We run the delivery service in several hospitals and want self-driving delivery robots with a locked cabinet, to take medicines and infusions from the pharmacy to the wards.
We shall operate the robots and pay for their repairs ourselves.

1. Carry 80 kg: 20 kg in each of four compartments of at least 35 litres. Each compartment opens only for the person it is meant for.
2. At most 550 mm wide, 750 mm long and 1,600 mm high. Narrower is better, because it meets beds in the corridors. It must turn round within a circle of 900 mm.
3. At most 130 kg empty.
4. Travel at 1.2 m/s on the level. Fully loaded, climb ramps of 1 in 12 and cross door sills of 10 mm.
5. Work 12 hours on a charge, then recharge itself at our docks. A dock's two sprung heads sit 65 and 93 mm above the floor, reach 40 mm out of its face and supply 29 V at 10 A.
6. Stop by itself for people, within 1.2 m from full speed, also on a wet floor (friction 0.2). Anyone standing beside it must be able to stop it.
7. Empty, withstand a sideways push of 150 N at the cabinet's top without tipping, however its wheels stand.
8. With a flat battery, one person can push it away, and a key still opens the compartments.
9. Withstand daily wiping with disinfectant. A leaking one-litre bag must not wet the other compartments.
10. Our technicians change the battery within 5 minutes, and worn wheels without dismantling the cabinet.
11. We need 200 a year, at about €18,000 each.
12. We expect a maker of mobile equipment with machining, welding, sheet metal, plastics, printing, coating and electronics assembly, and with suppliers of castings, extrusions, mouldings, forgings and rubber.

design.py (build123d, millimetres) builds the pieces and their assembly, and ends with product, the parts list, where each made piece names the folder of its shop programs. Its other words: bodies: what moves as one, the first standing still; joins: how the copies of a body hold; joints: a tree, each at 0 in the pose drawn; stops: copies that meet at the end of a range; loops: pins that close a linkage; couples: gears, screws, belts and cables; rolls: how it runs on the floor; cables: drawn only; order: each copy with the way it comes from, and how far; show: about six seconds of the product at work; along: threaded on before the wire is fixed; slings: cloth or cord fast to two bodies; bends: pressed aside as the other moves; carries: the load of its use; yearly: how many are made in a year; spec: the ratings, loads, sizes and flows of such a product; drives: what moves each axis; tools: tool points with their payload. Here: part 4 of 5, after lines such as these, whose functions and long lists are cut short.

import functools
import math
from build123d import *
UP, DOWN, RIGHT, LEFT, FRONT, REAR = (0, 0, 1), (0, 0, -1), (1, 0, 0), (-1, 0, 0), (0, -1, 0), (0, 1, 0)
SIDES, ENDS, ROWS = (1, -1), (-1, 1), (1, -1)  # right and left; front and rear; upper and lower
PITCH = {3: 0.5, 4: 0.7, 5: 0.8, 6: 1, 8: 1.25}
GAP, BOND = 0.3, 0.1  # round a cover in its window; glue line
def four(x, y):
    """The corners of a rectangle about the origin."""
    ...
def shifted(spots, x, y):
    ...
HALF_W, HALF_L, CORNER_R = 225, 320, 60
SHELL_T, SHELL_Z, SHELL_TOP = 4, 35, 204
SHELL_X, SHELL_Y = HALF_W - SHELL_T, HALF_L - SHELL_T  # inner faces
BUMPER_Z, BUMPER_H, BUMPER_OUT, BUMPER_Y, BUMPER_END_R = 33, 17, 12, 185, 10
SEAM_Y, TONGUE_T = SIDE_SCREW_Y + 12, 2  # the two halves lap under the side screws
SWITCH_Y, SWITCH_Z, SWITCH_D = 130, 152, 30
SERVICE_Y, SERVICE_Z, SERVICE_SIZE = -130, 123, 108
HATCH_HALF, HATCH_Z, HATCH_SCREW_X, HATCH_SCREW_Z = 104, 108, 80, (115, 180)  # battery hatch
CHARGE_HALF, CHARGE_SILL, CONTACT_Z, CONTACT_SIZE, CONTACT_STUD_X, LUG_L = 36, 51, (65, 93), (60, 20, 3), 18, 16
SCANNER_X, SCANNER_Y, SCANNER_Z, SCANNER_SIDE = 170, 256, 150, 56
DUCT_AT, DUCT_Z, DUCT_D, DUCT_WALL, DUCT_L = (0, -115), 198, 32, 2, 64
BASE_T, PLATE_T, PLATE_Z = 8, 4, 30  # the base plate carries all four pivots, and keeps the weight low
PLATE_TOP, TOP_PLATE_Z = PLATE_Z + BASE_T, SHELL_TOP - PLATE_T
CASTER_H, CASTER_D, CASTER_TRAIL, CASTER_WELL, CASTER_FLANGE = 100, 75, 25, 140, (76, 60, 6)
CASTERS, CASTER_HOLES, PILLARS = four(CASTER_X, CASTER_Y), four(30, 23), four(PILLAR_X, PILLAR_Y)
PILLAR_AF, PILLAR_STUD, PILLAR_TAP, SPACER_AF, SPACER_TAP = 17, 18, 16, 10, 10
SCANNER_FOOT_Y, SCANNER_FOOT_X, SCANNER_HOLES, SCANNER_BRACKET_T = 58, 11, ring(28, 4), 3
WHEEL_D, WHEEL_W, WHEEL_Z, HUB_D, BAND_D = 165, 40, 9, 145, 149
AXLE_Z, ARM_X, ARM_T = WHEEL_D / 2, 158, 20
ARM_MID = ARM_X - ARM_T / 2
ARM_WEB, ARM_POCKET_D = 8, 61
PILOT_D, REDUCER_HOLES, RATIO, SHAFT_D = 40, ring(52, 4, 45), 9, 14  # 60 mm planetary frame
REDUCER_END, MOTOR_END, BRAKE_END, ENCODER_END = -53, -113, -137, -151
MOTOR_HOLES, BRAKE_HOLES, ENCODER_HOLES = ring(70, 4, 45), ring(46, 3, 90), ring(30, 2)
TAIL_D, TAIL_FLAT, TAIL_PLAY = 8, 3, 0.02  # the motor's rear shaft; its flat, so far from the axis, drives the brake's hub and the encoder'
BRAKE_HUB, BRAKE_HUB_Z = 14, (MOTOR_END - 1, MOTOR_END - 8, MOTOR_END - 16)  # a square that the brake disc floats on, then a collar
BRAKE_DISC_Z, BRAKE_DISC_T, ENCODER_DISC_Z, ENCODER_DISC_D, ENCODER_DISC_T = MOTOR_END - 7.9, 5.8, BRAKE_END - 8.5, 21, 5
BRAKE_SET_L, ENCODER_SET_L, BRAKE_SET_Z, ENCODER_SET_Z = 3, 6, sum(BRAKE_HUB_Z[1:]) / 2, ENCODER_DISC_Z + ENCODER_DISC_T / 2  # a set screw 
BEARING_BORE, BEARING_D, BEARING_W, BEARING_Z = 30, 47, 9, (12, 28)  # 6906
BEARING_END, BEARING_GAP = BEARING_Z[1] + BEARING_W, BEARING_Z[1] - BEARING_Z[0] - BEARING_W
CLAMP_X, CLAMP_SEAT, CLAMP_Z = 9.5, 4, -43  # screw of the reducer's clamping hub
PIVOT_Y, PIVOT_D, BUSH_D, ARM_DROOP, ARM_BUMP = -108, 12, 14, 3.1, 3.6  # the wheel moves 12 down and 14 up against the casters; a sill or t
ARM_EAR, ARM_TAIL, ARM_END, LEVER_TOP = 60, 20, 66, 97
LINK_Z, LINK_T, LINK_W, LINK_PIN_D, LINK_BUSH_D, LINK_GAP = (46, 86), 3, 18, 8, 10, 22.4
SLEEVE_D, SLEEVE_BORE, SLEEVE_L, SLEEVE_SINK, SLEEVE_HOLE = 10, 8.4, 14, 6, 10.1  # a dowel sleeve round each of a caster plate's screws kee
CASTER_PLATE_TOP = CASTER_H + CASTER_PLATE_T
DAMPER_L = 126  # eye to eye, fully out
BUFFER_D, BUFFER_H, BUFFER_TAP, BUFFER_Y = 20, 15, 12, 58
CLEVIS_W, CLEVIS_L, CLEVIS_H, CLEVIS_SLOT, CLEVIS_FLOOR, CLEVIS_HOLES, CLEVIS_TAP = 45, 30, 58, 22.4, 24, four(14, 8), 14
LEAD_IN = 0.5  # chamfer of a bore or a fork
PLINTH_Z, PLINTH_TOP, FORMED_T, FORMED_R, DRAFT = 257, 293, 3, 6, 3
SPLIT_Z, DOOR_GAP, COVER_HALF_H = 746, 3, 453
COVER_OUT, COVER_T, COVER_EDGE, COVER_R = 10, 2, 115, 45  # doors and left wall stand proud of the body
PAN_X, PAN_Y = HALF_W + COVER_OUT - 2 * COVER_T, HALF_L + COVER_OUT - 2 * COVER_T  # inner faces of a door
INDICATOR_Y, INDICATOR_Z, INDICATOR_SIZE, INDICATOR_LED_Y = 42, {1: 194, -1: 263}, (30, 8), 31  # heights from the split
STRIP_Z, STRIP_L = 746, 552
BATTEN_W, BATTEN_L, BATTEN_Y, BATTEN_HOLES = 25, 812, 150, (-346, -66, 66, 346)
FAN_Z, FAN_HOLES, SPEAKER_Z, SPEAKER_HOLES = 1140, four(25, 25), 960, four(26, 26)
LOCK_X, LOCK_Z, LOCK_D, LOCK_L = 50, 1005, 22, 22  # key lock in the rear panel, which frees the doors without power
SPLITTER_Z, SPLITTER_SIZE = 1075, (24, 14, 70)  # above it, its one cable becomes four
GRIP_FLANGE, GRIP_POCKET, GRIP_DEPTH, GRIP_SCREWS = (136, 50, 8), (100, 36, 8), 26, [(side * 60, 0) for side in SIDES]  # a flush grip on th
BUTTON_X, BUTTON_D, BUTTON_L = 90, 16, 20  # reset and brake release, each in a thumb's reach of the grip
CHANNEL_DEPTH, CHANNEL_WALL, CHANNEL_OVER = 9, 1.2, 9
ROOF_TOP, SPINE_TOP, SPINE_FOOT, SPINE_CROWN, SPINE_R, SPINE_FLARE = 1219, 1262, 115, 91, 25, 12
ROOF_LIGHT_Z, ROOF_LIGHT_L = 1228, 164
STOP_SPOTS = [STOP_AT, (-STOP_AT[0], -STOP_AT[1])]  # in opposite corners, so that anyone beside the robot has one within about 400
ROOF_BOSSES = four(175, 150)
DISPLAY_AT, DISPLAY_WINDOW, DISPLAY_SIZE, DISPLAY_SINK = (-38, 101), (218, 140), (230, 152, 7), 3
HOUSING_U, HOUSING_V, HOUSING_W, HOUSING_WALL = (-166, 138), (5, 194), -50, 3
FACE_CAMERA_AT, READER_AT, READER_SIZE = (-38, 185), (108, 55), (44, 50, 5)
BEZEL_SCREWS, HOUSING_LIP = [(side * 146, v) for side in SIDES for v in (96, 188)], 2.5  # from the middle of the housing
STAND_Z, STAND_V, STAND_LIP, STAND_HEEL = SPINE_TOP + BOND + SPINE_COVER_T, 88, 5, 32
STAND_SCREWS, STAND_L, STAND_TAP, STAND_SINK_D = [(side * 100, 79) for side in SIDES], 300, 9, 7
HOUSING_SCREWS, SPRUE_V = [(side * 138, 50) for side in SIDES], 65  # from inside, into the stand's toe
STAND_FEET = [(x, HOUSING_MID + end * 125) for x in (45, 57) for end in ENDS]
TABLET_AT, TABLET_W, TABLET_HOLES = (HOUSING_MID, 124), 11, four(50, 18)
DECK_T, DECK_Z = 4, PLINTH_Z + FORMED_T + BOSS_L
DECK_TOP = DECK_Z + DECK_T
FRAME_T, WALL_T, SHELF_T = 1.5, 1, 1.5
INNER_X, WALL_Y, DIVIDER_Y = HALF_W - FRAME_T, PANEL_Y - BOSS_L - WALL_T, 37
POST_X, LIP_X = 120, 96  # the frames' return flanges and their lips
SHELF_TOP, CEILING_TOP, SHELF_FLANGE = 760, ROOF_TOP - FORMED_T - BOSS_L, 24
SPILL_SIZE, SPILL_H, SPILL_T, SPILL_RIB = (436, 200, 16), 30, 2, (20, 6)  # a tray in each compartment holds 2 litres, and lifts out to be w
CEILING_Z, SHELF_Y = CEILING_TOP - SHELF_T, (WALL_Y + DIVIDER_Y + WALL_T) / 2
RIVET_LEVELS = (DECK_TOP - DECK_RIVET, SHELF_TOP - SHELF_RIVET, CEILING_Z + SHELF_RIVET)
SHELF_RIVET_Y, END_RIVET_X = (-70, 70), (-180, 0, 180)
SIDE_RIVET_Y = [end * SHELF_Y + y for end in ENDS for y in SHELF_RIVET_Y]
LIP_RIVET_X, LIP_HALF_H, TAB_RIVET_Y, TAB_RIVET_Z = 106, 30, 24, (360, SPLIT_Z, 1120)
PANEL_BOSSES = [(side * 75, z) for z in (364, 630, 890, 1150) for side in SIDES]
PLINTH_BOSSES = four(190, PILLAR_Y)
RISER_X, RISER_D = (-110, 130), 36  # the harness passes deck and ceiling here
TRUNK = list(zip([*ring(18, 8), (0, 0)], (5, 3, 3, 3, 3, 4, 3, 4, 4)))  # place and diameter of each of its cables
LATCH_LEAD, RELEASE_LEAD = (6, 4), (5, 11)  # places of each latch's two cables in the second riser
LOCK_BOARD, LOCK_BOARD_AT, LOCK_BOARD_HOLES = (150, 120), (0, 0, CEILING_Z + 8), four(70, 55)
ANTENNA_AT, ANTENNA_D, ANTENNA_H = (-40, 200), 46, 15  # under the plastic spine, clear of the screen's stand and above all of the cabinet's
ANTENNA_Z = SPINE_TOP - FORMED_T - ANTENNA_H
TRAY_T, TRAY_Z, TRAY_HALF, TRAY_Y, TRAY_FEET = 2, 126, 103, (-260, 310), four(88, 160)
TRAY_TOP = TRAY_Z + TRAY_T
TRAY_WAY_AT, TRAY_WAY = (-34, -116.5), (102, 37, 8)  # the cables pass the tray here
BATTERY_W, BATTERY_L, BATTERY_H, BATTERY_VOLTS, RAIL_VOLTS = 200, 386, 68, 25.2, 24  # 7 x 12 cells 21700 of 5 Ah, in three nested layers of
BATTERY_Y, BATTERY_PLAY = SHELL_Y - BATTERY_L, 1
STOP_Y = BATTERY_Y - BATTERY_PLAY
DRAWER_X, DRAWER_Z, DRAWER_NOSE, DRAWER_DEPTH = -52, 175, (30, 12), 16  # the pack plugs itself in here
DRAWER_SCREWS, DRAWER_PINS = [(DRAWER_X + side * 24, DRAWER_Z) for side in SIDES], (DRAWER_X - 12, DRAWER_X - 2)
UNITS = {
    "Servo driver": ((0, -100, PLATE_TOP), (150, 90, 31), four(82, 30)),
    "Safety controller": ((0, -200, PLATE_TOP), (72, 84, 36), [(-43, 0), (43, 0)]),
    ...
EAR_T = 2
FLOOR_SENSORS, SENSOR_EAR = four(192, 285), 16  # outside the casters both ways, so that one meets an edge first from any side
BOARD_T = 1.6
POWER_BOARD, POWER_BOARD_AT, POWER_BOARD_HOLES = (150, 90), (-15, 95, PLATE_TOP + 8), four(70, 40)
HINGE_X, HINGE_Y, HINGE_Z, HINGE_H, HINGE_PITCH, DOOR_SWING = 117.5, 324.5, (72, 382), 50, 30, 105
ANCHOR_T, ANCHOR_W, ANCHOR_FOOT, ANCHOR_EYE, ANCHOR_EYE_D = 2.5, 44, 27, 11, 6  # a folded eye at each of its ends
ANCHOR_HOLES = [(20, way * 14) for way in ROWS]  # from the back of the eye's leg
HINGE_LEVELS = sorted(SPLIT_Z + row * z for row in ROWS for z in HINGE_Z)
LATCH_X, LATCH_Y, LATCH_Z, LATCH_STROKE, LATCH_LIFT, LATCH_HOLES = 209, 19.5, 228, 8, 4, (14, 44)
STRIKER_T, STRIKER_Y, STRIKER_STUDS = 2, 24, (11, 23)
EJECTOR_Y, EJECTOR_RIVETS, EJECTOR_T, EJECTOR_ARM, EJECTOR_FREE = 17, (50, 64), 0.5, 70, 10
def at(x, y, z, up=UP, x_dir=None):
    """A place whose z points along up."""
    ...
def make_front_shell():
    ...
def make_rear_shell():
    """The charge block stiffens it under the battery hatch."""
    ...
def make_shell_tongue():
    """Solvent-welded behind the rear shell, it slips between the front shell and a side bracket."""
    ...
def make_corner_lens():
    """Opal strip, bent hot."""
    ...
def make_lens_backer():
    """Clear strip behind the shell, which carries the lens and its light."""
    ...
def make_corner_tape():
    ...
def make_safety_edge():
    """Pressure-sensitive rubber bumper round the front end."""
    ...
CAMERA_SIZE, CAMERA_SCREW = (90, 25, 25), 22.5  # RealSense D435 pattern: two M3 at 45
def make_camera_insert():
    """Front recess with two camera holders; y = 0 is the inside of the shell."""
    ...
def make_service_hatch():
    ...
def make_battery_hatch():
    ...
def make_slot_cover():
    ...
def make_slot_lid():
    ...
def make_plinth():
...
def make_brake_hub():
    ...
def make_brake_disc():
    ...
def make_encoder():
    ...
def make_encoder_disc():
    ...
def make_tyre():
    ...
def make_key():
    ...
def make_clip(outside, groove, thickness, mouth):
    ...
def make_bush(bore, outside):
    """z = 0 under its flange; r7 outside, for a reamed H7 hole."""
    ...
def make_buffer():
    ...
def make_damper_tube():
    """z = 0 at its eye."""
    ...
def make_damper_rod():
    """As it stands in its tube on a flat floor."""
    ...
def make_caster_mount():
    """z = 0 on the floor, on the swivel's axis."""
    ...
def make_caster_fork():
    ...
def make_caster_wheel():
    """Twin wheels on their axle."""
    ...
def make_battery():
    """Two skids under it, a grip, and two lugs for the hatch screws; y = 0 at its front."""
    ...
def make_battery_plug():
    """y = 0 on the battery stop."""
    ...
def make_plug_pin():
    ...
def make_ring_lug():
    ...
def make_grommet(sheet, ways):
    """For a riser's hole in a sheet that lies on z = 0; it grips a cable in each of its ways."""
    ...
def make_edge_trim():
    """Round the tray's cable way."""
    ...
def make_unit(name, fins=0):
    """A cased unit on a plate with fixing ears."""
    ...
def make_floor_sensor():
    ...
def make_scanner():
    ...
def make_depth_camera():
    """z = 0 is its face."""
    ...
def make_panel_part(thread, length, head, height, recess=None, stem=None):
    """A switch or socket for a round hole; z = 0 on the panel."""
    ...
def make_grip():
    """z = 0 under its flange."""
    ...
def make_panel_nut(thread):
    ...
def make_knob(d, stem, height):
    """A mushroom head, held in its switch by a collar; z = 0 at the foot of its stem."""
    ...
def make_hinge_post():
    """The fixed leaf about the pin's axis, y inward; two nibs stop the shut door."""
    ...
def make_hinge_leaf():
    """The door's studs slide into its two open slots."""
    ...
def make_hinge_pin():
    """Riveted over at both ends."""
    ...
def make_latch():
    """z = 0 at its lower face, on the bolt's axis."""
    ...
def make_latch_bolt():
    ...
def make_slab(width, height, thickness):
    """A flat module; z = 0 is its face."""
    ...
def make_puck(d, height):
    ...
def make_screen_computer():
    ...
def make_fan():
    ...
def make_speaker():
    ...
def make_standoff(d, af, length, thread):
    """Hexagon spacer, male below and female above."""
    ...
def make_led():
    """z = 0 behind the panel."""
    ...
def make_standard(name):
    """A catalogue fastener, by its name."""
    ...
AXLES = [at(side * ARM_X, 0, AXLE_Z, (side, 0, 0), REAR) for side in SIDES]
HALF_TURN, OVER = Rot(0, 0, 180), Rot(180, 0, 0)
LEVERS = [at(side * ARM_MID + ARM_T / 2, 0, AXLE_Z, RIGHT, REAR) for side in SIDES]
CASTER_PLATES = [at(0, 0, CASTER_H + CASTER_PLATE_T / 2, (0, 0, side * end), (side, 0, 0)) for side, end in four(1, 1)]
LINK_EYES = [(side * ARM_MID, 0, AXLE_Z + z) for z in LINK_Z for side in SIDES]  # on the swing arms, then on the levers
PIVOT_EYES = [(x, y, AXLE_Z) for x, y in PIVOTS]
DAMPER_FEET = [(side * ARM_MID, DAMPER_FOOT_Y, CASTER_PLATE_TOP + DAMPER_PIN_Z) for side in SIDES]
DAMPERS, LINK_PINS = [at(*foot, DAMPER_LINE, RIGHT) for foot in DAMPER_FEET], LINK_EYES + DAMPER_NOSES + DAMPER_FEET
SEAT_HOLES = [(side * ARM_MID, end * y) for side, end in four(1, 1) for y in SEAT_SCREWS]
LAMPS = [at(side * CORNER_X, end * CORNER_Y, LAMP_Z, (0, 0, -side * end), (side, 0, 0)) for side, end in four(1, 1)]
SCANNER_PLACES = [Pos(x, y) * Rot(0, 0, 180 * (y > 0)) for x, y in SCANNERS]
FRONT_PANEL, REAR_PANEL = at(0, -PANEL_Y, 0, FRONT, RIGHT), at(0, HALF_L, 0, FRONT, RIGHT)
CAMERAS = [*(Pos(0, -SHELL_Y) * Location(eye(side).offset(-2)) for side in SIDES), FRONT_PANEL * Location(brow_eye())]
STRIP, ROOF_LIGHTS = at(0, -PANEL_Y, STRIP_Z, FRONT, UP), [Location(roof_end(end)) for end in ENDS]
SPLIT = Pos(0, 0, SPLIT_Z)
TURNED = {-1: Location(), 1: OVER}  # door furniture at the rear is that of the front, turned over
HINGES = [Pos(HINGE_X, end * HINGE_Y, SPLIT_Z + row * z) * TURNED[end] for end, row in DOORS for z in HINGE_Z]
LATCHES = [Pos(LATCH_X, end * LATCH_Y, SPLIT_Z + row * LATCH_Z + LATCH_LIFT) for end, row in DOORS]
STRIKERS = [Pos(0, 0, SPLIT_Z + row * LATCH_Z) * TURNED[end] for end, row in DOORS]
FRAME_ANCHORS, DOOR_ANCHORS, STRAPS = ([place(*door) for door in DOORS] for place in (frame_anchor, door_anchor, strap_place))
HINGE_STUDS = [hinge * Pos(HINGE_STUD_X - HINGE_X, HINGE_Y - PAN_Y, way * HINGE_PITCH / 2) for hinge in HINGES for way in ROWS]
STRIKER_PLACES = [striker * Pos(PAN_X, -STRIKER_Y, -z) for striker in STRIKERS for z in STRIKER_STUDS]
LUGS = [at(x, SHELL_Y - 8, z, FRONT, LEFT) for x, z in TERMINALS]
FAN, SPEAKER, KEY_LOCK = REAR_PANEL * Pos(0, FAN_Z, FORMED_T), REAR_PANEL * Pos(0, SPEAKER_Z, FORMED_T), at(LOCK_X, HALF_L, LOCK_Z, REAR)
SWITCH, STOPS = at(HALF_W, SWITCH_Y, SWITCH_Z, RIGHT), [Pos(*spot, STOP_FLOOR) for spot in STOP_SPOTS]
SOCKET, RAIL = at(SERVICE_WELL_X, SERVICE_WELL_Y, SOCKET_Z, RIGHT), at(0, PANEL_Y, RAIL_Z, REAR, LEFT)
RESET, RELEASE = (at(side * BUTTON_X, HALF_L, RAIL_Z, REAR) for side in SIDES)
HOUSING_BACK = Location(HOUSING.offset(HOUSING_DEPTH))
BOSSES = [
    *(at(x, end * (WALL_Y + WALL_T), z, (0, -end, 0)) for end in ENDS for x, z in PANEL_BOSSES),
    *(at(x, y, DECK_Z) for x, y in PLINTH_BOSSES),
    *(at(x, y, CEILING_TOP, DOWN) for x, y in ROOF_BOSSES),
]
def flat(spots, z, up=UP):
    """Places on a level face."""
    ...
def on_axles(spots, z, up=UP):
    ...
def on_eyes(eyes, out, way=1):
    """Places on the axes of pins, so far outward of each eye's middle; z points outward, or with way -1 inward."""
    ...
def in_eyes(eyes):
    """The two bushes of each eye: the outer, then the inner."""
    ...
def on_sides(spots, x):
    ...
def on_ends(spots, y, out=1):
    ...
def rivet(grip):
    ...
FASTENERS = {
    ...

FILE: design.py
    "Divider rivet": (rivet(WALL_T + SHELF_T), on_ends([(x, RIVET_LEVELS[1]) for x in END_RIVET_X], DIVIDER_Y + WALL_T + SHELF_T)),
    "Deck side rivet": (rivet(FRAME_T + DECK_T), on_sides([(y, RIVET_LEVELS[0]) for y in SIDE_RIVET_Y], HALF_W)),
    "Frame rivet": (rivet(FRAME_T + SHELF_T), on_sides([(y, z) for z in RIVET_LEVELS[1:] for y in SIDE_RIVET_Y], HALF_W)),
    "Tab rivet": (rivet(FRAME_T + WALL_T), on_sides([(end * TAB_RIVET_Y, z) for end in ENDS for z in TAB_RIVET_Z], HALF_W)),
    "Lip rivet": (rivet(FRAME_T + WALL_T), on_ends([(side * LIP_RIVET_X, z) for side in SIDES for z in HINGE_LEVELS], WALL_Y + WALL_T + FRAME_T)),
    "Ejector rivet": ("RIVET 3x2", [at(HALF_W + EJECTOR_T, y, z, RIGHT) for y, z in EJECTOR_HOLES]),
    "Latch screw": ("ISO7380 M4x8", [latch * at(0, end * (DIVIDER_Y + WALL_T - LATCH_Y), z, (0, end, 0)) for latch, (end, _) in zip(LATCHES, DOORS) for z in LATCH_HOLES]),
    "Latch cover clinch nut": ("CLINCH M4", [at(x, -DIVIDER_Y, z, REAR) for x, z in LATCH_COVER_SCREWS]),
    "Latch cover screw": ("ISO7380 M4x5", [at(x, -DIVIDER_Y - 2 * WALL_T, z, FRONT) for x, z in LATCH_COVER_SCREWS]),
    "Hinge clinch nut": ("CLINCH M4", [at(POST_X + FRAME_T, y, z, RIGHT) for y, z in HINGE_HOLES]),
    "Hinge screw": ("ISO7380 M4x8", [at(HINGE_X, y, z, LEFT) for y, z in HINGE_HOLES]),
    "Hinge stud": ("STUD M3x7", [place * at(0, -COVER_T, 0, REAR) for place in HINGE_STUDS]),
    "Hinge nut": ("ISO4032 M3", [place * at(0, 2, 0, REAR) for place in HINGE_STUDS]),
    "Striker stud": ("STUD M3x7", [place * at(COVER_T, 0, 0, LEFT) for place in STRIKER_PLACES]),
    "Striker nut": ("ISO4032 M3", [place * at(-STRIKER_T, 0, 0, LEFT) for place in STRIKER_PLACES]),
    "Anchor screw": ("ISO7380 M4x12", [anchor * place for anchor, (_, row) in zip(FRAME_ANCHORS, DOORS) for place in flat(ANCHOR_HOLES, -SHELF_T - FRAME_T * (row < 0), DOWN)]),
    "Anchor stud": ("STUD M4x12", [anchor * place for anchor in DOOR_ANCHORS for place in flat(ANCHOR_HOLES, -COVER_T)]),
    "Anchor nut": ("ISO10511 M4", [anchor * place for anchor in FRAME_ANCHORS + DOOR_ANCHORS for place in flat(ANCHOR_HOLES, ANCHOR_T)]),
    "Rail rivet": (rivet(2 * FRAME_T), [at(side * (POST_X - FRAME_T), y, z, (-side, 0, 0)) for side in SIDES for y, z in RAIL_HOLES]),
    "Grip clinch nut": ("CLINCH M4", [RAIL * place for place in flat(GRIP_SCREWS, -FRAME_T, DOWN)]),
    "Grip screw": ("ISO7380 M4x8", [RAIL * place for place in flat(GRIP_SCREWS, FORMED_T)]),
    "Converter stud": ("STUD M4x12", flat(unit_holes(CEILING_TOP), CEILING_Z)),
    "Converter nut": ("ISO10511 M4", flat(unit_holes(CEILING_TOP), CEILING_TOP + EAR_T)),
    "Panel screw": ("ISO7380 M4x12", [boss * Pos(0, 0, WALL_T) for boss in BOSSES[:2 * len(PANEL_BOSSES)]]),
    "Plinth screw": ("ISO7380 M4x12", flat(PLINTH_BOSSES, DECK_TOP)),
    "Roof screw": ("ISO7380 M4x12", flat(ROOF_BOSSES, CEILING_Z, DOWN)),
    "Batten screw": ("ISO7380 M4x8", [at(-INNER_X, end * BATTEN_Y, SPLIT_Z + z, RIGHT) for end in ENDS for z in BATTEN_HOLES]),
    "Fan screw": ("ISO7380 M4x25", [FAN * place for place in flat(FAN_HOLES, -FORMED_T, DOWN)]),
    "Speaker screw": ("ISO7380 M4x16", [SPEAKER * place for place in flat(SPEAKER_HOLES, -FORMED_T, DOWN)]),
    "Rear panel nut": ("ISO10511 M4", [FAN * place for place in flat(FAN_HOLES, 15)] + [SPEAKER * place for place in flat(SPEAKER_HOLES, 6)]),
    "Lock board standoff": ("STANDOFF M3x8", flat(LOCK_BOARD_HOLES, CEILING_Z)),
    "Lock board screw": ("ISO7380 M3x6", flat(LOCK_BOARD_HOLES, LOCK_BOARD_AT[2] + BOARD_T)),

    "Stand foot screw": ("ISO7380 M4x12", flat(STAND_FEET, SPINE_TOP - FORMED_T, DOWN)),
    "Stand insert": ("INSERT M3x6", [HOUSING_BACK * place for place in flat(STAND_SCREWS, 0)]),
    "Stand screw": ("ISO7380 M3x10", [HOUSING_BACK * place for place in flat(STAND_SCREWS, STAND_LIP)]),
    "Housing screw": ("ISO7380 M4x10", [HOUSING_BACK * place for place in flat(HOUSING_SCREWS, -HOUSING_WALL, DOWN)]),
    "Bezel screw": ("TAPPING 2.9x9.5", [Location(HOUSING) * place for place in flat(BEZEL_SCREWS, HOUSING_WALL - HOUSING_LIP)]),
    "Screen computer screw": ("TAPPING 2.9x9.5", [Location(SCREEN) * place for place in flat(shifted(TABLET_HOLES, *TABLET_AT), HOUSING_W + TABLET_W + BOARD_T)]),
}


def many(piece, places):
    return [place * piece for place in places]


def fitted(name):
    standard, places = FASTENERS[name]
    return many(make_standard(standard), places)


if __name__ == "__main__":
    assembly = Compound(children=[
        Pos(0, 0, PLATE_Z) * make_base_plate(),  # Base plate-1
        *many(make_spacer(), flat(TRAY_FEET, PLATE_TOP)),  # Spacer
        *many(make_pillar(), flat(PILLARS, PLATE_TOP)),  # Pillar
        Pos(0, 0, TOP_PLATE_Z) * make_top_plate(),  # Top plate-1
        *many(make_post(), flat(PILLARS, SHELL_TOP)),  # Post
        *many(make_caster_mount(), [Pos(x, y) for x, y in CASTERS]),  # Caster mount
        *many(make_caster_fork(), [Pos(x, y) for x, y in CASTERS]),  # Caster fork
        *many(make_caster_wheel(), [at(x, y - CASTER_TRAIL, CASTER_D / 2, RIGHT) for x, y in CASTERS]),  # Caster wheel
        *many(make_caster_plate(), CASTER_PLATES),  # Caster plate
        *many(make_sleeve(SLEEVE_D, SLEEVE_BORE, SLEEVE_L), flat(SEAT_HOLES, CASTER_H - SLEEVE_SINK)),  # Dowel sleeve
        *many(make_damper_fork(), [Pos(x, y, CASTER_PLATE_TOP) for x, y, _ in DAMPER_FEET]),  # Damper fork
        *many(make_damper_tube(), DAMPERS),  # Damper tube
        *many(make_damper_rod(), DAMPERS),  # Damper rod
        *many(make_clevis(), [at(x, y, PLATE_TOP, UP, (x, 0, 0)) for x, y in PIVOTS]),  # Clevis
        *many(make_pivot_pin(), on_eyes(PIVOT_EYES, CLEVIS_W / 2)),  # Pivot pin
        *many(make_clip(18.5, 9, 1.1, 7.6), on_eyes(PIVOT_EYES, CLEVIS_W / 2 - PIVOT_PIN[3] - 0.05, -1)),  # Pivot clip
        *many(make_swing_arm(), AXLES),  # Swing arm
        *many(make_caster_lever(), LEVERS),  # Caster lever
        *many(make_bush(PIVOT_D, BUSH_D), in_eyes(PIVOT_EYES)),  # Pivot bush
        *many(make_link(), [at(side * ARM_MID + x, 0, AXLE_Z, RIGHT, REAR) for side in SIDES for x in (LINK_GAP / 2, -LINK_GAP / 2 - LINK_T)]),  # Link
        *many(make_bush(LINK_PIN_D, LINK_BUSH_D), in_eyes(LINK_EYES)),  # Link bush
        *many(make_link_pin(), on_eyes(LINK_PINS, -LINK_GAP / 2 - LINK_T, -1)),  # Link pin
        *many(make_clip(12, 6, 0.7, 5.1), [place * Rot(0, 0, 90) for place in on_eyes(LINK_PINS, LINK_PIN[3] - LINK_GAP / 2 - LINK_T + 0.05)]),  # Link clip
        *many(make_reducer_housing(), AXLES),  # Reducer housing
        *many(make_reducer_output(), AXLES),  # Reducer output
        *many(make_reducer_input(), AXLES),  # Reducer input
        *many(make_motor_stator(), AXLES),  # Motor stator
        *many(make_motor_rotor(), AXLES),  # Motor rotor
        *many(make_brake(), AXLES),  # Brake
        *many(make_brake_hub(), AXLES),  # Brake hub
        *many(make_brake_disc(), AXLES),  # Brake disc
        *many(make_encoder(), AXLES),  # Encoder
        *many(make_encoder_disc(), AXLES),  # Encoder disc
        *many(make_spindle(), AXLES),  # Spindle
        *many(make_sleeve(36, BEARING_BORE, BEARING_W), [axle * Pos(0, 0, z) for axle in AXLES for z in BEARING_Z]),  # Bearing inner ring
        *many(make_sleeve(BEARING_D, 36.1, BEARING_W), [axle * Pos(0, 0, z) for axle in AXLES for z in BEARING_Z]),  # Bearing outer ring
        *many(make_inner_spacer(), on_axles([(0, 0)], BEARING_Z[0] + BEARING_W)),  # Inner spacer
        *many(make_outer_spacer(), [axle * Pos(0, 0, z + BEARING_W) for axle in AXLES for z in BEARING_Z]),  # Outer spacer
        *many(make_clip(35.5, CIRCLIP_GROOVE, 1.5, 3), on_axles([(0, 0)], BEARING_END)),  # Circlip
        *many(make_wheel_hub(), AXLES),  # Wheel hub
        *many(make_sleeve(BAND_D, HUB_D, WHEEL_W), on_axles([(0, 0)], WHEEL_Z)),  # Tyre band
        *many(make_tyre(), AXLES),  # Tyre
        *many(make_key(), AXLES),  # Key
        *many(make_drive_cap(), AXLES),  # Drive cap
        *many(make_buffer(), [Pos(side * ARM_MID, BUFFER_Y, AXLE_Z + ARM_TAIL) for side in SIDES]),  # Bump buffer
        *many(make_buffer(), [at(side * ARM_MID, BUFFER_Y, AXLE_Z - ARM_TAIL, DOWN) for side in SIDES]),  # Droop buffer
        Pos(UNITS["Servo driver"][0]) * make_unit("Servo driver"),  # Servo driver-1
        Pos(UNITS["Safety controller"][0]) * make_unit("Safety controller"),  # Safety controller-1
        Pos(UNITS["Contactor"][0]) * make_unit("Contactor"),  # Contactor-1
        Pos(UNITS["Main fuse"][0]) * make_unit("Main fuse"),  # Main fuse-1
        Pos(UNITS["Branch fuse"][0]) * make_unit("Branch fuse"),  # Branch fuse-1
        Pos(UNITS["Inertial unit"][0]) * make_unit("Inertial unit"),  # Inertial unit-1
        Pos(UNITS["Computer"][0]) * make_unit("Computer", 16),  # Computer-1
        Pos(UNITS["Router"][0]) * make_unit("Router"),  # Router-1
        Pos(UNITS["Converter"][0]) * make_unit("Converter"),  # Converter-1
        Pos(UNITS["Standby battery"][0]) * make_unit("Standby battery"),  # Standby battery-1
        Pos(UNITS["Charge guard"][0]) * make_unit("Charge guard"),  # Charge guard-1
        Pos(UNITS["Cabinet converter"][0]) * make_unit("Cabinet converter"),  # Cabinet converter-1
        *many(make_floor_sensor(), [at(x, y, PLATE_TOP, UP, (0, -y, 0)) for x, y in FLOOR_SENSORS]),  # Floor sensor
        *many(make_standoff(3, 5.5, 8, 4), flat(POWER_BOARD_FEET, PLATE_TOP)),  # Power board standoff
        Pos(POWER_BOARD_AT) * make_power_board(),  # Power board-1
        *many(make_scanner_bracket(), [place * Pos(0, 0, SCANNER_Z) for place in SCANNER_PLACES]),  # Scanner bracket
        *many(make_scanner(), [place * Pos(0, 0, SCANNER_Z) for place in SCANNER_PLACES]),  # Laser scanner
        Pos(0, 0, TRAY_Z) * make_battery_tray(),  # Battery tray-1
        Pos(*TRAY_WAY_AT, TRAY_Z) * make_edge_trim(),  # Edge trim-1
        Pos(0, STOP_Y, TRAY_TOP) * make_battery_stop(),  # Battery stop-1
        Pos(DRAWER_X, STOP_Y - TRAY_T, DRAWER_Z) * make_battery_plug(),  # Battery plug-1
        *many(make_plug_pin(), [at(x, STOP_Y - TRAY_T - DRAWER_DEPTH, DRAWER_Z, REAR) for x in DRAWER_PINS]),  # Battery contact
        Pos(0, BATTERY_Y, TRAY_TOP) * make_battery(),  # Battery-1
        Pos(0, 0, PLATE_TOP) * make_right_side_bracket(),  # Right side bracket-1
        Pos(0, 0, PLATE_TOP) * make_left_side_bracket(),  # Left side bracket-1
        Location() * make_front_shell(),  # Front shell-1
        Location() * make_rear_shell(),  # Rear shell-1
        *many(make_shell_tongue(), [Pos(SHELL_X - TONGUE_T, 0), Pos(-SHELL_X, 0)]),  # Shell tongue
        *many(make_corner_lens(), LAMPS),  # Corner lens
        *many(make_lens_backer(), LAMPS),  # Lens backer
        *many(make_corner_tape(), LAMPS),  # Corner light
        *many(make_safety_edge(), [Pos(0, 0, BUMPER_Z), Pos(0, 0, BUMPER_Z) * HALF_TURN]),  # Safety edge
        Pos(0, -SHELL_Y) * make_camera_insert(),  # Camera insert-1
        *many(make_depth_camera(), CAMERAS),  # Depth camera
        Pos(0, SHELL_Y) * make_charge_block(),  # Charge block-1
        *many(make_charging_contact(), [at(0, HALF_L - 2, z, REAR, RIGHT) for z in CONTACT_Z]),  # Charging contact
        *many(make_ring_lug(), LUGS),  # Ring lug
        Pos(SHELL_X, 0) * make_service_box(),  # Service box-1
        SOCKET * make_panel_part(16, 16, 19, 6, (13, 5)),  # Charger socket-1
        SOCKET * at(0, 0, -3, DOWN) * make_panel_nut(16),  # Charger socket nut-1
        RELEASE * make_panel_part(BUTTON_D, BUTTON_L, 19, 2),  # Brake release button-1
        RELEASE * at(0, 0, -FORMED_T, DOWN) * make_panel_nut(BUTTON_D),  # Brake release nut-1
        RESET * make_panel_part(BUTTON_D, BUTTON_L, 19, 2),  # Reset button-1
        RESET * at(0, 0, -FORMED_T, DOWN) * make_panel_nut(BUTTON_D),  # Reset nut-1
        at(SHELL_X, SERVICE_Y, SERVICE_Z, RIGHT, REAR) * make_service_hatch(),  # Service hatch-1
        at(0, HALF_L, HATCH_Z, FRONT, RIGHT) * make_battery_hatch(),  # Battery hatch-1
        SWITCH * make_panel_part(SWITCH_D, 36, 38, 1.5, (27, 10), 10),  # Main switch-1
        SWITCH * Pos(0, 0, -8.5) * make_knob(22, 10, 11),  # Main switch knob-1
        SWITCH * at(0, 0, -SHELL_T, DOWN) * make_panel_nut(SWITCH_D),  # Main switch nut-1
        Pos(0, 0, SHELL_TOP) * make_slot_cover(),  # Slot cover-1
        Pos(0, 0, SHELL_TOP) * make_slot_lid(),  # Slot lid-1
        Pos(*DUCT_AT, DUCT_Z) * make_cable_duct(),  # Cable duct-1
        at(0, 0, PLINTH_TOP, DOWN, LEFT) * make_plinth(),  # Plinth-1
        Pos(0, 0, DECK_TOP) * make_deck(),  # Deck-1
        *many(make_shelf(), [at(0, end * SHELF_Y, SHELF_TOP, UP, (-end, 0, 0)) for end in ENDS]),  # Shelf
        *many(make_spill_tray(), [at(0, end * SHELF_Y, z + SPILL_H, DOWN, RIGHT) for z in (SHELF_TOP, DECK_TOP) for end in ENDS]),  # Spill tray
        Pos(0, 0, CEILING_Z) * OVER * make_ceiling(),  # Ceiling-1
        Pos(RISER_X[0], 0, DECK_Z) * make_grommet(DECK_T, TRUNK),  # Deck grommet-1
        Pos(RISER_X[0], 0, CEILING_Z) * make_grommet(SHELF_T, TRUNK),  # Ceiling grommet-1
        Pos(RISER_X[1], 0, CEILING_Z) * make_grommet(SHELF_T, [(spot, 4) for spot in four(*LATCH_LEAD)] + [(spot, 3) for spot in four(*RELEASE_LEAD)]),  # Latch grommet-1
        *many(make_end_wall(), [at(0, end * WALL_Y, 0, (0, end, 0), (-end, 0, 0)) for end in ENDS]),  # End wall
        Location() * make_front_divider(),  # Front divider-1
        Location() * make_rear_divider(),  # Rear divider-1
        *many(make_latch_cover(), [at(x, -DIVIDER_Y - WALL_T, z, FRONT, RIGHT) for x, z in HAND_HOLES]),  # Latch cover
        Location() * make_door_frame(),  # Door frame-1
        HALF_TURN * make_wall_frame(),  # Wall frame-1
        *many(make_cover_boss(), BOSSES),  # Cover boss
        *many(make_latch(), LATCHES),  # Latch
        *many(make_latch_bolt(), LATCHES),  # Latch bolt
        *many(make_led(), [at(INNER_X, y, z, RIGHT, UP) for y, z in INDICATOR_LEDS]),  # Door lamp
        *many(make_ejector(), [Pos(HALF_W, end * EJECTOR_Y, SPLIT_Z) * TURNED[-row] for end, row in DOORS]),  # Ejector spring
        *many(make_door_gasket(), [at(HALF_W, y, z, RIGHT, REAR) for y, z in OPENINGS]),  # Door gasket
        *many(make_hinge_post(), HINGES),  # Fixed hinge leaf
        *many(make_hinge_leaf(), HINGES),  # Moving hinge leaf
        *many(make_hinge_pin(), HINGES),  # Hinge pin
        SPLIT * make_door_skin_01(),  # Door skin 01-1
        SPLIT * make_door_skin_02(),  # Door skin 02-1
        SPLIT * make_door_skin_03(),  # Door skin 03-1
        SPLIT * make_door_skin_04(),  # Door skin 04-1
        *many(make_door_pan_a(), [SPLIT, SPLIT * OVER]),  # Door pan A
        *many(make_door_pan_b(), [SPLIT, SPLIT * OVER]),  # Door pan B
        *many(make_striker(), STRIKERS),  # Striker
        *many(make_strap_anchor(), FRAME_ANCHORS + DOOR_ANCHORS),  # Strap anchor
        *many(make_check_strap(), STRAPS),  # Check strap
        *many(make_indicator_lens(), [at(PAN_X + COVER_T, end * INDICATOR_Y, SPLIT_Z + row * INDICATOR_Z[row], RIGHT, REAR) for end, row in DOORS]),  # Indicator lens
        SPLIT * make_left_wall(),  # Left wall-1
        *many(make_batten(), [at(-HALF_W, end * BATTEN_Y, SPLIT_Z, LEFT, FRONT) for end in ENDS] + [at(-COVER_EDGE - BATTEN_W / 2, end * HALF_L, SPLIT_Z, (0, end, 0), RIGHT) for end in ENDS]),  # Batten
        FRONT_PANEL * make_front_panel(),  # Front panel-1
        FRONT_PANEL * make_camera_bracket(),  # Camera bracket-1
        STRIP * make_strip_lens(),  # Strip lens-1
        STRIP * make_strip_channel(),  # Strip channel-1
        STRIP * Pos(0, 0, 2 - CHANNEL_DEPTH) * make_slab(STRIP_L, 10, 2),  # Strip light-1
        REAR_PANEL * make_rear_panel(),  # Rear panel-1
        RAIL * make_push_rail(),  # Push rail-1
        RAIL * make_grip(),  # Push grip-1
        FAN * make_fan(),  # Fan-1
        SPEAKER * make_speaker(),  # Speaker-1
        KEY_LOCK * make_panel_part(LOCK_D, LOCK_L, 26, 2, (12, 1)),  # Key lock-1
        KEY_LOCK * at(0, 0, -FORMED_T, DOWN) * make_panel_nut(LOCK_D),  # Key lock nut-1
        Pos(LOCK_X, WALL_Y + WALL_T + SPLITTER_SIZE[1] / 2, SPLITTER_Z + SPLITTER_SIZE[2]) * make_slab(*SPLITTER_SIZE),  # Cable splitter-1
        Pos(LOCK_BOARD_AT) * make_lock_board(),  # Lock board-1
        Pos(*ANTENNA_AT, ANTENNA_Z) * make_puck(ANTENNA_D, ANTENNA_H),  # Antenna-1
        Location() * make_roof(),  # Roof-1
        Location() * make_spine_cover(),  # Spine cover-1
        *many(make_roof_lens(), ROOF_LIGHTS),  # Roof lens
        *many(make_roof_channel(), ROOF_LIGHTS),  # Roof channel
        *many(make_slab(ROOF_LIGHT_L, 10, 2), [light * Pos(0, 0, 2 - CHANNEL_DEPTH) for light in ROOF_LIGHTS]),  # Roof light
        *many(make_stop_well(), [Pos(*spot, ROOF_TOP + BOND) for spot in STOP_SPOTS]),  # Stop well
        *many(make_panel_part(22, 28, 29, 6, stem=14), STOPS),  # Stop button body
        *many(make_knob(32, 14, 17), [place * Pos(0, 0, 6) for place in STOPS]),  # Emergency stop button
        *many(make_panel_nut(22), [place * at(0, 0, -2.5, DOWN) for place in STOPS]),  # Stop button nut
        Location() * make_screen_stand(),  # Screen stand-1
        Location(HOUSING) * make_screen_housing(),  # Screen housing-1
        Location(SCREEN) * make_screen_bezel(),  # Screen bezel-1
        Location(SCREEN) * Pos(*DISPLAY_AT, -DISPLAY_SINK) * make_slab(*DISPLAY_SIZE),  # Touch display-1
        Location(SCREEN) * Pos(*READER_AT, -DISPLAY_SINK) * make_slab(*READER_SIZE),  # Card reader-1
        Location(SCREEN) * Pos(*FACE_CAMERA_AT, -12.5) * make_puck(6, 12),  # Face camera-1
        Location(SCREEN) * Pos(*TABLET_AT, HOUSING_W + TABLET_W) * make_screen_computer(),  # Screen computer-1
        *fitted("Spindle screw"),  # Spindle screw
        *fitted("Motor screw"),  # Motor screw
        *fitted("Clamp screw"),  # Clamp screw
        *fitted("Brake set screw"),  # Brake set screw
        *fitted("Encoder set screw"),  # Encoder set screw
        *fitted("Brake screw"),  # Brake screw
        *fitted("Encoder screw"),  # Encoder screw
        *fitted("Hub screw"),  # Hub screw
        *fitted("Pivot set screw"),  # Pivot set screw
        *fitted("Clevis screw"),  # Clevis screw
        *fitted("Clevis dowel"),  # Clevis dowel
        *fitted("Caster plate screw"),  # Caster plate screw
        *fitted("Spacer screw"),  # Spacer screw
        *fitted("Pillar screw"),  # Pillar screw
        *fitted("Deck screw"),  # Deck screw
        *fitted("Caster screw"),  # Caster screw
        *fitted("Unit screw"),  # Unit screw
        *fitted("Tray clinch nut"),  # Tray clinch nut
        *fitted("Tray unit screw"),  # Tray unit screw
        *fitted("Battery plug stud"),  # Battery plug stud
        *fitted("Battery plug nut"),  # Battery plug nut
        *fitted("Tray screw"),  # Tray screw
        *fitted("Power board screw"),  # Power board screw
        *fitted("Scanner screw"),  # Scanner screw
        *fitted("Scanner foot screw"),  # Scanner foot screw
        *fitted("Side foot screw"),  # Side foot screw
        *fitted("Side screw"),  # Side screw
        *fitted("Shell screw"),  # Shell screw
        *fitted("Shell insert"),  # Shell insert
        *fitted("Foot screw"),  # Foot screw
        *fitted("Foot insert"),  # Foot insert
        *fitted("Camera screw"),  # Camera screw
        *fitted("Contact stud"),  # Contact stud
        *fitted("Contact nut"),  # Contact nut
        *fitted("Terminal stud"),  # Terminal stud
        *fitted("Terminal nut"),  # Terminal nut
        *fitted("Lug nut"),  # Lug nut
        *fitted("Box magnet"),  # Box magnet
        *fitted("Hatch magnet"),  # Hatch magnet
        *fitted("Hatch clinch nut"),  # Hatch clinch nut
        *fitted("Hatch screw"),  # Hatch screw
        *fitted("Slot cover screw"),  # Slot cover screw
        *fitted("Deck end rivet"),  # Deck end rivet
        *fitted("Wall rivet"),  # Wall rivet
        *fitted("Divider rivet"),  # Divider rivet
        *fitted("Deck side rivet"),  # Deck side rivet
        *fitted("Frame rivet"),  # Frame rivet
        *fitted("Tab rivet"),  # Tab rivet
        *fitted("Lip rivet"),  # Lip rivet
        *fitted("Ejector rivet"),  # Ejector rivet
        *fitted("Latch screw"),  # Latch screw
        *fitted("Latch cover clinch nut"),  # Latch cover clinch nut
        *fitted("Latch cover screw"),  # Latch cover screw
        *fitted("Hinge clinch nut"),  # Hinge clinch nut
        *fitted("Hinge screw"),  # Hinge screw
        *fitted("Hinge stud"),  # Hinge stud
        *fitted("Hinge nut"),  # Hinge nut
        *fitted("Striker stud"),  # Striker stud
        *fitted("Striker nut"),  # Striker nut
        *fitted("Anchor screw"),  # Anchor screw
        *fitted("Anchor stud"),  # Anchor stud
        *fitted("Anchor nut"),  # Anchor nut
        *fitted("Rail rivet"),  # Rail rivet
        *fitted("Grip clinch nut"),  # Grip clinch nut
        *fitted("Grip screw"),  # Grip screw
        *fitted("Converter stud"),  # Converter stud
        *fitted("Converter nut"),  # Converter nut
        *fitted("Panel screw"),  # Panel screw
        *fitted("Plinth screw"),  # Plinth screw
        *fitted("Roof screw"),  # Roof screw
        *fitted("Batten screw"),  # Batten screw
        *fitted("Fan screw"),  # Fan screw
        *fitted("Speaker screw"),  # Speaker screw
        *fitted("Rear panel nut"),  # Rear panel nut
        *fitted("Lock board standoff"),  # Lock board standoff
        *fitted("Lock board screw"),  # Lock board screw
        *fitted("Stand foot screw"),  # Stand foot screw
        *fitted("Stand insert"),  # Stand insert
        *fitted("Stand screw"),  # Stand screw
        *fitted("Housing screw"),  # Housing screw
        *fitted("Bezel screw"),  # Bezel screw
        *fitted("Screen computer screw"),  # Screen computer screw
    ])


# ---- The product


def each(name, count=None):
    """Names of a piece's copies; fasteners count themselves."""
    return [f"{name}-{k + 1}" for k in range(count or len(FASTENERS[name][1]))]


def share(name, index, parts, count=None):
    """One of several equal shares of those copies."""
    names = each(name, count)
    return names[index * len(names) // parts:(index + 1) * len(names) // parts]


def made(material, finish, *names, **more):
    return {name: {"folder": name.lower().replace(" ", "_"), "material": material, "finish": finish, **more} for name in names}


def bought(name, finish, material, grams, threads=(), **more):
    return {"bought": name, "finish": finish, "material": material, "grams": grams, **({"threads": list(threads)} if threads else {}), **more}


def thread(male, d, start, end, pitch=None):
    return {"male": male, "d": d, "pitch": pitch or PITCH[d], "from": list(start), "to": list(end)}


def tapped_along_z(spots, d, z0, z1):
    return [thread(False, d, (x, y, z0), (x, y, z1)) for x, y in spots]


def panel_unit(body, nut, name, finish, grams, d, length):
    return {
        body: bought(name, finish, "brass" if finish == "nickel" else "PA6", grams, [thread(True, d, (0, 0, 0), (0, 0, -length), 1)]),
        nut: bought(name, "black plastic", "PA6", 4, [thread(False, d, (0, 0, 0), (0, 0, 4), 1)]),
    }


def standoff(d, length, stem, grams):
    return bought(f"hexagon spacer M{d} x {length}, male and female", "zinc steel", "steel", grams, [thread(True, d, (0, 0, 0), (0, 0, -stem)), thread(False, d, (0, 0, length), (0, 0, length - 2 * d))])


def column_threads(length, d, depth):
    return [thread(False, d, (0, 0, 0), (0, 0, depth)), thread(False, d, (0, 0, length), (0, 0, length - depth))]


WHITE, WHITE_PAINT, BLACK, BLACK_PAINT, GREEN = "#f2f3f1 plastic", "#f2f3f1 paint", "#17191a plastic", "#1b1d1e paint", "#c4ffd0 plastic"
REDUCER = "planetary reducer 9:1, 60 frame, 22 N m, keyed shaft 14"
MOTOR = "brushless servo motor 24 V 150 W, 60 frame, 0.95 N m rated, 2.4 N m peak, 1500 rpm, Hall sensors"
BRAKE, ENCODER = "spring-applied brake 24 V 6 W, 2 N m", "safety encoder, 1024 lines, hollow shaft, with two separate outputs"
CASTER, HINGE = "twin-wheel swivel caster 75 mm, ball swivel, 100 kg", "concealed stainless hinge 50 mm with riveted pin"
LATCH = "solenoid latch 24 V 24 W pulsed, 16 N, sprung bevel bolt, 8 mm stroke, with door switch and release cable"
MAIN_SWITCH, STOP_BUTTON = "battery isolator switch 48 V 50 A, flush, 30 mm", "emergency stop button 22 mm, two NC contacts, 24 V 3 A"
TYRE, DRAWER = "tyre 165 x 40, polyurethane on a steel band", "floating drawer connector, 50 A, with charge and CAN contacts"
BEARING = "sealed ball bearing 6906-2RS, 30 x 47 x 9"
DAMPER = f"hydraulic damper 16, {DAMPER_L} long, stroke 30, 25 N per mm/s both ways, no free travel, relief valves at 300 N, eyes 8"
BUFFER = bought("polyurethane buffer 20 x 15, 95 Shore A, with M6 stud", "black rubber", "rubber PU", 12, [thread(True, 6, (0, 0, 0), (0, 0, -10))])

pieces = {
    **made("mild steel S235", BLACK_PAINT, "Base plate", "Top plate"),
    **made("structural steel S355", "zinc steel", "Caster plate"),
    **made("mild steel S235", "zinc steel", "Right side bracket", "Left side bracket", "Link", "Damper fork"),
    **made("free-cutting steel 11SMnPb30", "zinc steel", "Spacer", threads=column_threads(SPACER_L, 4, SPACER_TAP)),

    **made("free-cutting steel 11SMnPb30", "zinc steel", "Pillar", threads=column_threads(PILLAR_L, 8, PILLAR_TAP)),
    **made("free-cutting steel 11SMnPb30", "blackened steel", "Post", threads=[thread(True, 8, (0, 0, -RELIEF_W), (0, 0, -PILLAR_STUD)), column_threads(POST_L, 8, PILLAR_TAP)[1]]),
    **made("free-cutting steel 11SMnPb30", "blackened steel", "Inner spacer", "Outer spacer"),
    **made("steel C45", "blackened steel", "Pivot pin", "Link pin", "Spindle", "Drive cap"),
    **made("aluminium 6061-T6", "aluminium", "Swing arm", "Caster lever", "Clevis", "Wheel hub"),
    **made("galvanised steel DX51D", "zinc steel", "Battery tray", "Battery stop", "Push rail"),
    **made("aluminium 5052-H32", "aluminium", "Scanner bracket", "Camera bracket", "Deck"),
    **made("aluminium 5052-H32", WHITE_PAINT, "Door skin 01", "Door skin 02", "Door skin 03", "Door skin 04", "Door pan A", "Door pan B", "Left wall"),
    **made("aluminium 6063-T6", WHITE_PAINT, "Batten"),
    **made("steel DC01", WHITE_PAINT, "Door frame", "Wall frame"),
    **made("stainless steel 304", "stainless steel", "Shelf", "Ceiling", "End wall", "Front divider", "Rear divider", "Latch cover", "Striker", "Strap anchor"),
    **made("stainless spring steel 301", "stainless steel", "Ejector spring", flexible=True),
    **made("copper", "nickel", "Charging contact"),
    **made("ABS", WHITE, "Front shell", "Rear shell", "Shell tongue", "Service hatch", "Battery hatch", "Plinth", "Front panel", "Rear panel", "Cover boss", "Strip channel", "Roof channel", "Spill tray"),
    **made("ABS", BLACK, "Slot cover", "Slot lid", "Spine cover", "Cable duct", "Screen bezel", "Screen housing"),
    **made("ABS", "#c3c6c6 plastic", "Roof"),
    **made("PA12", WHITE, "Camera insert", "Charge block", "Service box"),
    **made("aluminium 6063-T6", BLACK_PAINT, "Screen stand"),
    **made("PA12", "#c3c6c6 paint", "Stop well"),
    **made("acrylic", GREEN, "Strip lens", "Roof lens", "Corner lens"),
    **made("acrylic", "clear", "Lens backer"),
    **made("acrylic", BLACK, "Indicator lens"),
    **made("FR4", "green", "Power board", "Lock board"),
    "Reducer housing": bought(REDUCER, "aluminium", "steel", 620, tapped_along_z(REDUCER_HOLES, 5, -ARM_WEB, -ARM_WEB - 11) + tapped_along_z(MOTOR_HOLES, 4, REDUCER_END, REDUCER_END + 12)),
    "Reducer output": bought(REDUCER, "steel", "steel", 140),
    "Reducer input": bought(REDUCER, "steel", "steel", 55, [thread(False, 4, (CLAMP_X, -0.5, CLAMP_Z), (CLAMP_X, -10, CLAMP_Z))]),
    "Motor stator": bought(MOTOR, "black paint", "aluminium", 680, tapped_along_z(BRAKE_HOLES, 4, MOTOR_END, MOTOR_END + 8)),
    "Motor rotor": bought(MOTOR, "steel", "steel", 390),
    "Brake": bought(BRAKE, "zinc steel", "steel", 320, tapped_along_z(ENCODER_HOLES, 3, BRAKE_END, BRAKE_END + 8)),
    "Brake hub": bought(BRAKE, "blackened steel", "steel", 13, [thread(False, 3, (0, TAIL_FLAT, BRAKE_SET_Z), (0, BRAKE_HUB / 2 - LEAD_IN, BRAKE_SET_Z))]),
    "Brake disc": bought(BRAKE, "dark grey paint", "steel", 30),
    "Encoder": bought(ENCODER, BLACK, "PBT-GF30", 25),
    "Encoder disc": bought(ENCODER, "aluminium", "aluminium", 4, [thread(False, 3, (0, TAIL_FLAT, ENCODER_SET_Z), (0, ENCODER_DISC_D / 2, ENCODER_SET_Z))]),
    "Bearing inner ring": bought(BEARING, "steel", "bearing steel 100Cr6", 15),
    "Bearing outer ring": bought(BEARING, "steel", "bearing steel 100Cr6", 30),
    "Pivot clip": {"bought": "DIN6799 9"},
    "Link clip": {"bought": "DIN6799 6"},
    "Door lamp": bought("indicator LED 5 mm on a self-adhesive carrier, green, 24 V 15 mA", GREEN, "PC", 2),
    "Circlip": bought("circlip DIN 471 30 x 1.5", "blackened steel", "spring steel", 3, flexible=True),
    "Key": bought("parallel key DIN 6885 A 5 x 5 x 25", "steel", "steel C45", 5),
    "Pivot bush": bought("flanged bronze bush 12 x 14 x 10", "bronze", "sintered bronze", 4),
    "Link bush": bought("flanged bronze bush 8 x 10 x 10", "bronze", "sintered bronze", 2),
    "Tyre": bought(TYRE, "#2a2c2c rubber", "TPU", 185),
    "Tyre band": bought(TYRE, "steel", "steel", 290),
    "Bump buffer": BUFFER,
    "Droop buffer": BUFFER,
    "Damper tube": bought(DAMPER, "black paint", "steel", 75),
    "Damper rod": bought(DAMPER, "chrome", "steel", 35),
    "Dowel sleeve": bought("split spring dowel sleeve 10 x 14, for M8", "blackened steel", "spring steel", 2.5),
    "Caster mount": bought(CASTER, "zinc steel", "steel", 225),
    "Caster fork": bought(CASTER, "#26282a paint", "aluminium", 160),
    "Caster wheel": bought(CASTER, "#2a2c2c rubber", "PA6", 170),
    "Battery": bought("lithium-ion battery 25.2 V 60 Ah, 1512 Wh, IEC 62133-2, with protection board and thermistor", "#24508f plastic", "PC-ABS V0", 8000, [thread(False, 4, (side * HATCH_SCREW_X, BATTERY_L, HATCH_SCREW_Z[1] - TRAY_TOP), (side * HATCH_SCREW_X, BATTERY_L - 14, HATCH_SCREW_Z[1] - TRAY_TOP)) for side in SIDES]),
    "Battery plug": bought(DRAWER, BLACK, "PBT-GF30", 32),
    "Battery contact": bought(DRAWER, "brass", "brass", 4),
    "Servo driver": bought("dual servo driver 24 V, 2 x 15 A, 30 A peak, CAN, with logic supply, stop input, two-channel safe torque off and brake output", "black paint", "aluminium", 430),
    "Safety controller": bought("safety controller 24 V 5 W, PL d, with speed and direction monitor for two encoders, safe stop 1, field-set outputs, monitored reset and feedback loop", "yellow plastic", "PA6", 280),
    "Contactor": bought("DC contactor 24 V coil, 50 A, with coil diode, mirror contact and 100 ohm precharge resistor", BLACK, "PBT-GF30", 190),
    "Main fuse": bought("fuse 40 A in a covered holder", BLACK, "PA6", 45),
    "Branch fuse": bought("two fuses 10 A with one feed, in a covered holder", BLACK, "PA6", 45),
    **dict.fromkeys(("Converter", "Cabinet converter"), bought("DC/DC converter, 18 to 36 V in, 24 V 8 A out, short-circuit proof, potted", "aluminium", "aluminium", 300)),
    "Standby battery": bought("NiMH standby battery 24 V 0.3 Ah, with step-up trickle charger and fuse", BLACK, "ABS", 150),
    "Charge guard": bought("two-input ideal diode module 40 V 15 A, with 15 A fuse", BLACK, "PA6", 70),
    "Ring lug": bought("ring cable lug M4, 1.5 mm2", "tin", "copper", 1),
    "Edge trim": bought("edge trim for 2 mm sheet, cut to length", "black rubber", "rubber EPDM", 3),
    "Deck grommet": bought("split grommet 36 x 4, for nine cables", "black rubber", "rubber EPDM", 9),
    "Ceiling grommet": bought("split grommet 36 x 1.5, for nine cables", "black rubber", "rubber EPDM", 7),
    "Latch grommet": bought("split grommet 36 x 1.5, for eight cables", "black rubber", "rubber EPDM", 7),
    "Inertial unit": bought("inertial measurement unit, USB 5 V, six axes, with two-channel slope switch", "red paint", "aluminium", 20),
    "Computer": bought("fanless navigation computer 24 V 20 W", "dark grey paint", "aluminium", 950),
    "Router": bought("Wi-Fi and 4G router with Ethernet switch, 5 V 3 W", "grey paint", "aluminium", 110),
    "Floor sensor": bought("infrared floor-drop sensor 5 V", BLACK, "ABS", 10),
    "Laser scanner": bought("safety laser scanner 24 V 4 W, 270 degrees, 25 m, Ethernet, with two protective-field outputs and inputs for 16 field sets", BLACK, "PC", 250, tapped_along_z(SCANNER_HOLES, 3, 0, 7)),
    "Depth camera": bought("stereo depth camera 90 x 25 x 25, USB 5 V 2 W", "#1d2122 paint", "aluminium", 72, tapped_along_z([(side * CAMERA_SCREW, 0) for side in SIDES], 3, -CAMERA_SIZE[2], 6 - CAMERA_SIZE[2])),
    "Power board standoff": standoff(3, 8, 4, 2),
    "Corner light": bought("RGB LED tape 24 V 1 W, potted in clear polyurethane, 180 mm", GREEN, "TPU", 9),
    "Strip light": bought("RGB LED tape 24 V 3 W, self-adhesive, 550 mm", GREEN, "silicone", 15),
    "Roof light": bought("RGB LED tape 24 V 1 W, self-adhesive, 160 mm", GREEN, "silicone", 5),
    "Safety edge": bought("safety edge 17 high, contoured to order, self-adhesive, 8k2 end resistor", "#303434 rubber", "rubber EPDM", 150),
    **panel_unit("Main switch", "Main switch nut", MAIN_SWITCH, BLACK, 70, SWITCH_D, 20),
    "Main switch knob": bought(MAIN_SWITCH, "#b8321f plastic", "PA6", 4),
    **panel_unit("Stop button body", "Stop button nut", STOP_BUTTON, "yellow plastic", 30, 22, 14),
    "Emergency stop button": bought(STOP_BUTTON, "#c0281e plastic", "PA6", 8),
    **panel_unit("Charger socket", "Charger socket nut", "charger socket 16 mm, 30 V 10 A", "nickel", 15, 16, 12),
    **panel_unit("Brake release button", "Brake release nut", "momentary push button 16 mm, hold to run, one NO and two NC contacts, 24 V 3 A", "nickel", 15, BUTTON_D, 12),
    **panel_unit("Reset button", "Reset nut", "momentary push button 16 mm, blue, one NO contact, 24 V 3 A", "#2456b0 plastic", 10, BUTTON_D, 12),
    "Push grip": bought("flush grip 136 x 50, die-cast", "#c3c6c6 paint", "aluminium", 85),
    **panel_unit("Key lock", "Key lock nut", "emergency release lock 22 mm, whose core pulls out with one cable, as for garage doors", "nickel", 70, LOCK_D, 12),
    "Cable splitter": bought("Bowden cable splitter, one to four, 20 mm stroke", BLACK, "PA6", 30),
    "Fixed hinge leaf": bought(HINGE, "stainless steel", "stainless steel 304", 37),
    "Hinge pin": bought(HINGE, "stainless steel", "stainless steel 304", 3),
    "Moving hinge leaf": bought(HINGE, "stainless steel", "stainless steel 304", 38),
    "Latch": bought(LATCH, "zinc steel", "steel", 140, [thread(False, 4, (0, end * (DIVIDER_Y - LATCH_Y), z), (0, end * (DIVIDER_Y - LATCH_Y - 9), z)) for end in ENDS for z in LATCH_HOLES]),
    "Latch bolt": bought(LATCH, "chrome", "steel", 18),
    "Check strap": bought("braided aramid cord 2.5 with a smooth polyurethane coat, and two crimped loops, breaks at 3 kN", "light grey plastic", "cord", 5),
    "Door gasket": bought("hollow D seal 8 x 8, closed-cell EPDM sponge with a smooth skin, self-adhesive, cut to length and joined", "light grey rubber", "rubber EPDM", 20),
    "Fan": bought("fan 60 x 15, 24 V 1.2 W", BLACK, "PBT-GF30", 35),
    "Speaker": bought("speaker 4 ohm 5 W", "black paint", "steel", 110),
    "Antenna": bought("Wi-Fi and 4G puck antenna, self-adhesive", BLACK, "ABS", 40),
    "Touch display": bought("touch display 10.1 inch, 5 V 3 W", "#535a56 plastic", "glass", 330),
    "Card reader": bought("RFID card reader module 5 V", "green plastic", "FR4", 12),
    "Face camera": bought("camera module 6 mm, USB", "#30363c plastic", "PC", 2),
    "Screen computer": bought("single-board computer 24 V 5 W, with audio amplifier", "green plastic", "FR4", 80),
    **{name: {"bought": standard} for name, (standard, _) in FASTENERS.items()},
}
for name in ("Slot cover screw", "Stand screw", "Bezel screw"):
    pieces[name]["finish"] = "blackened steel"

PANS = ["Door pan A-1", "Door pan B-1", "Door pan B-2", "Door pan A-2"]
bodies, joints, stops, couples, drives, loops, joins, bends, slings = {"chassis": []}, [], [], [], [], [], [], [], []


def join(how, firsts, seconds):
    """Joins each of firsts to its own one of seconds, or all to the same."""
    joins.extend([a, b, how] for a, b in zip(firsts, [seconds] * len(firsts) if isinstance(seconds, str) else seconds))


def hinge(name, on, place, axis, **more):
    joints.append({"name": name, "type": "hinge", "on": on, "moves": name, "at": list(place), "axis": list(axis), **more})
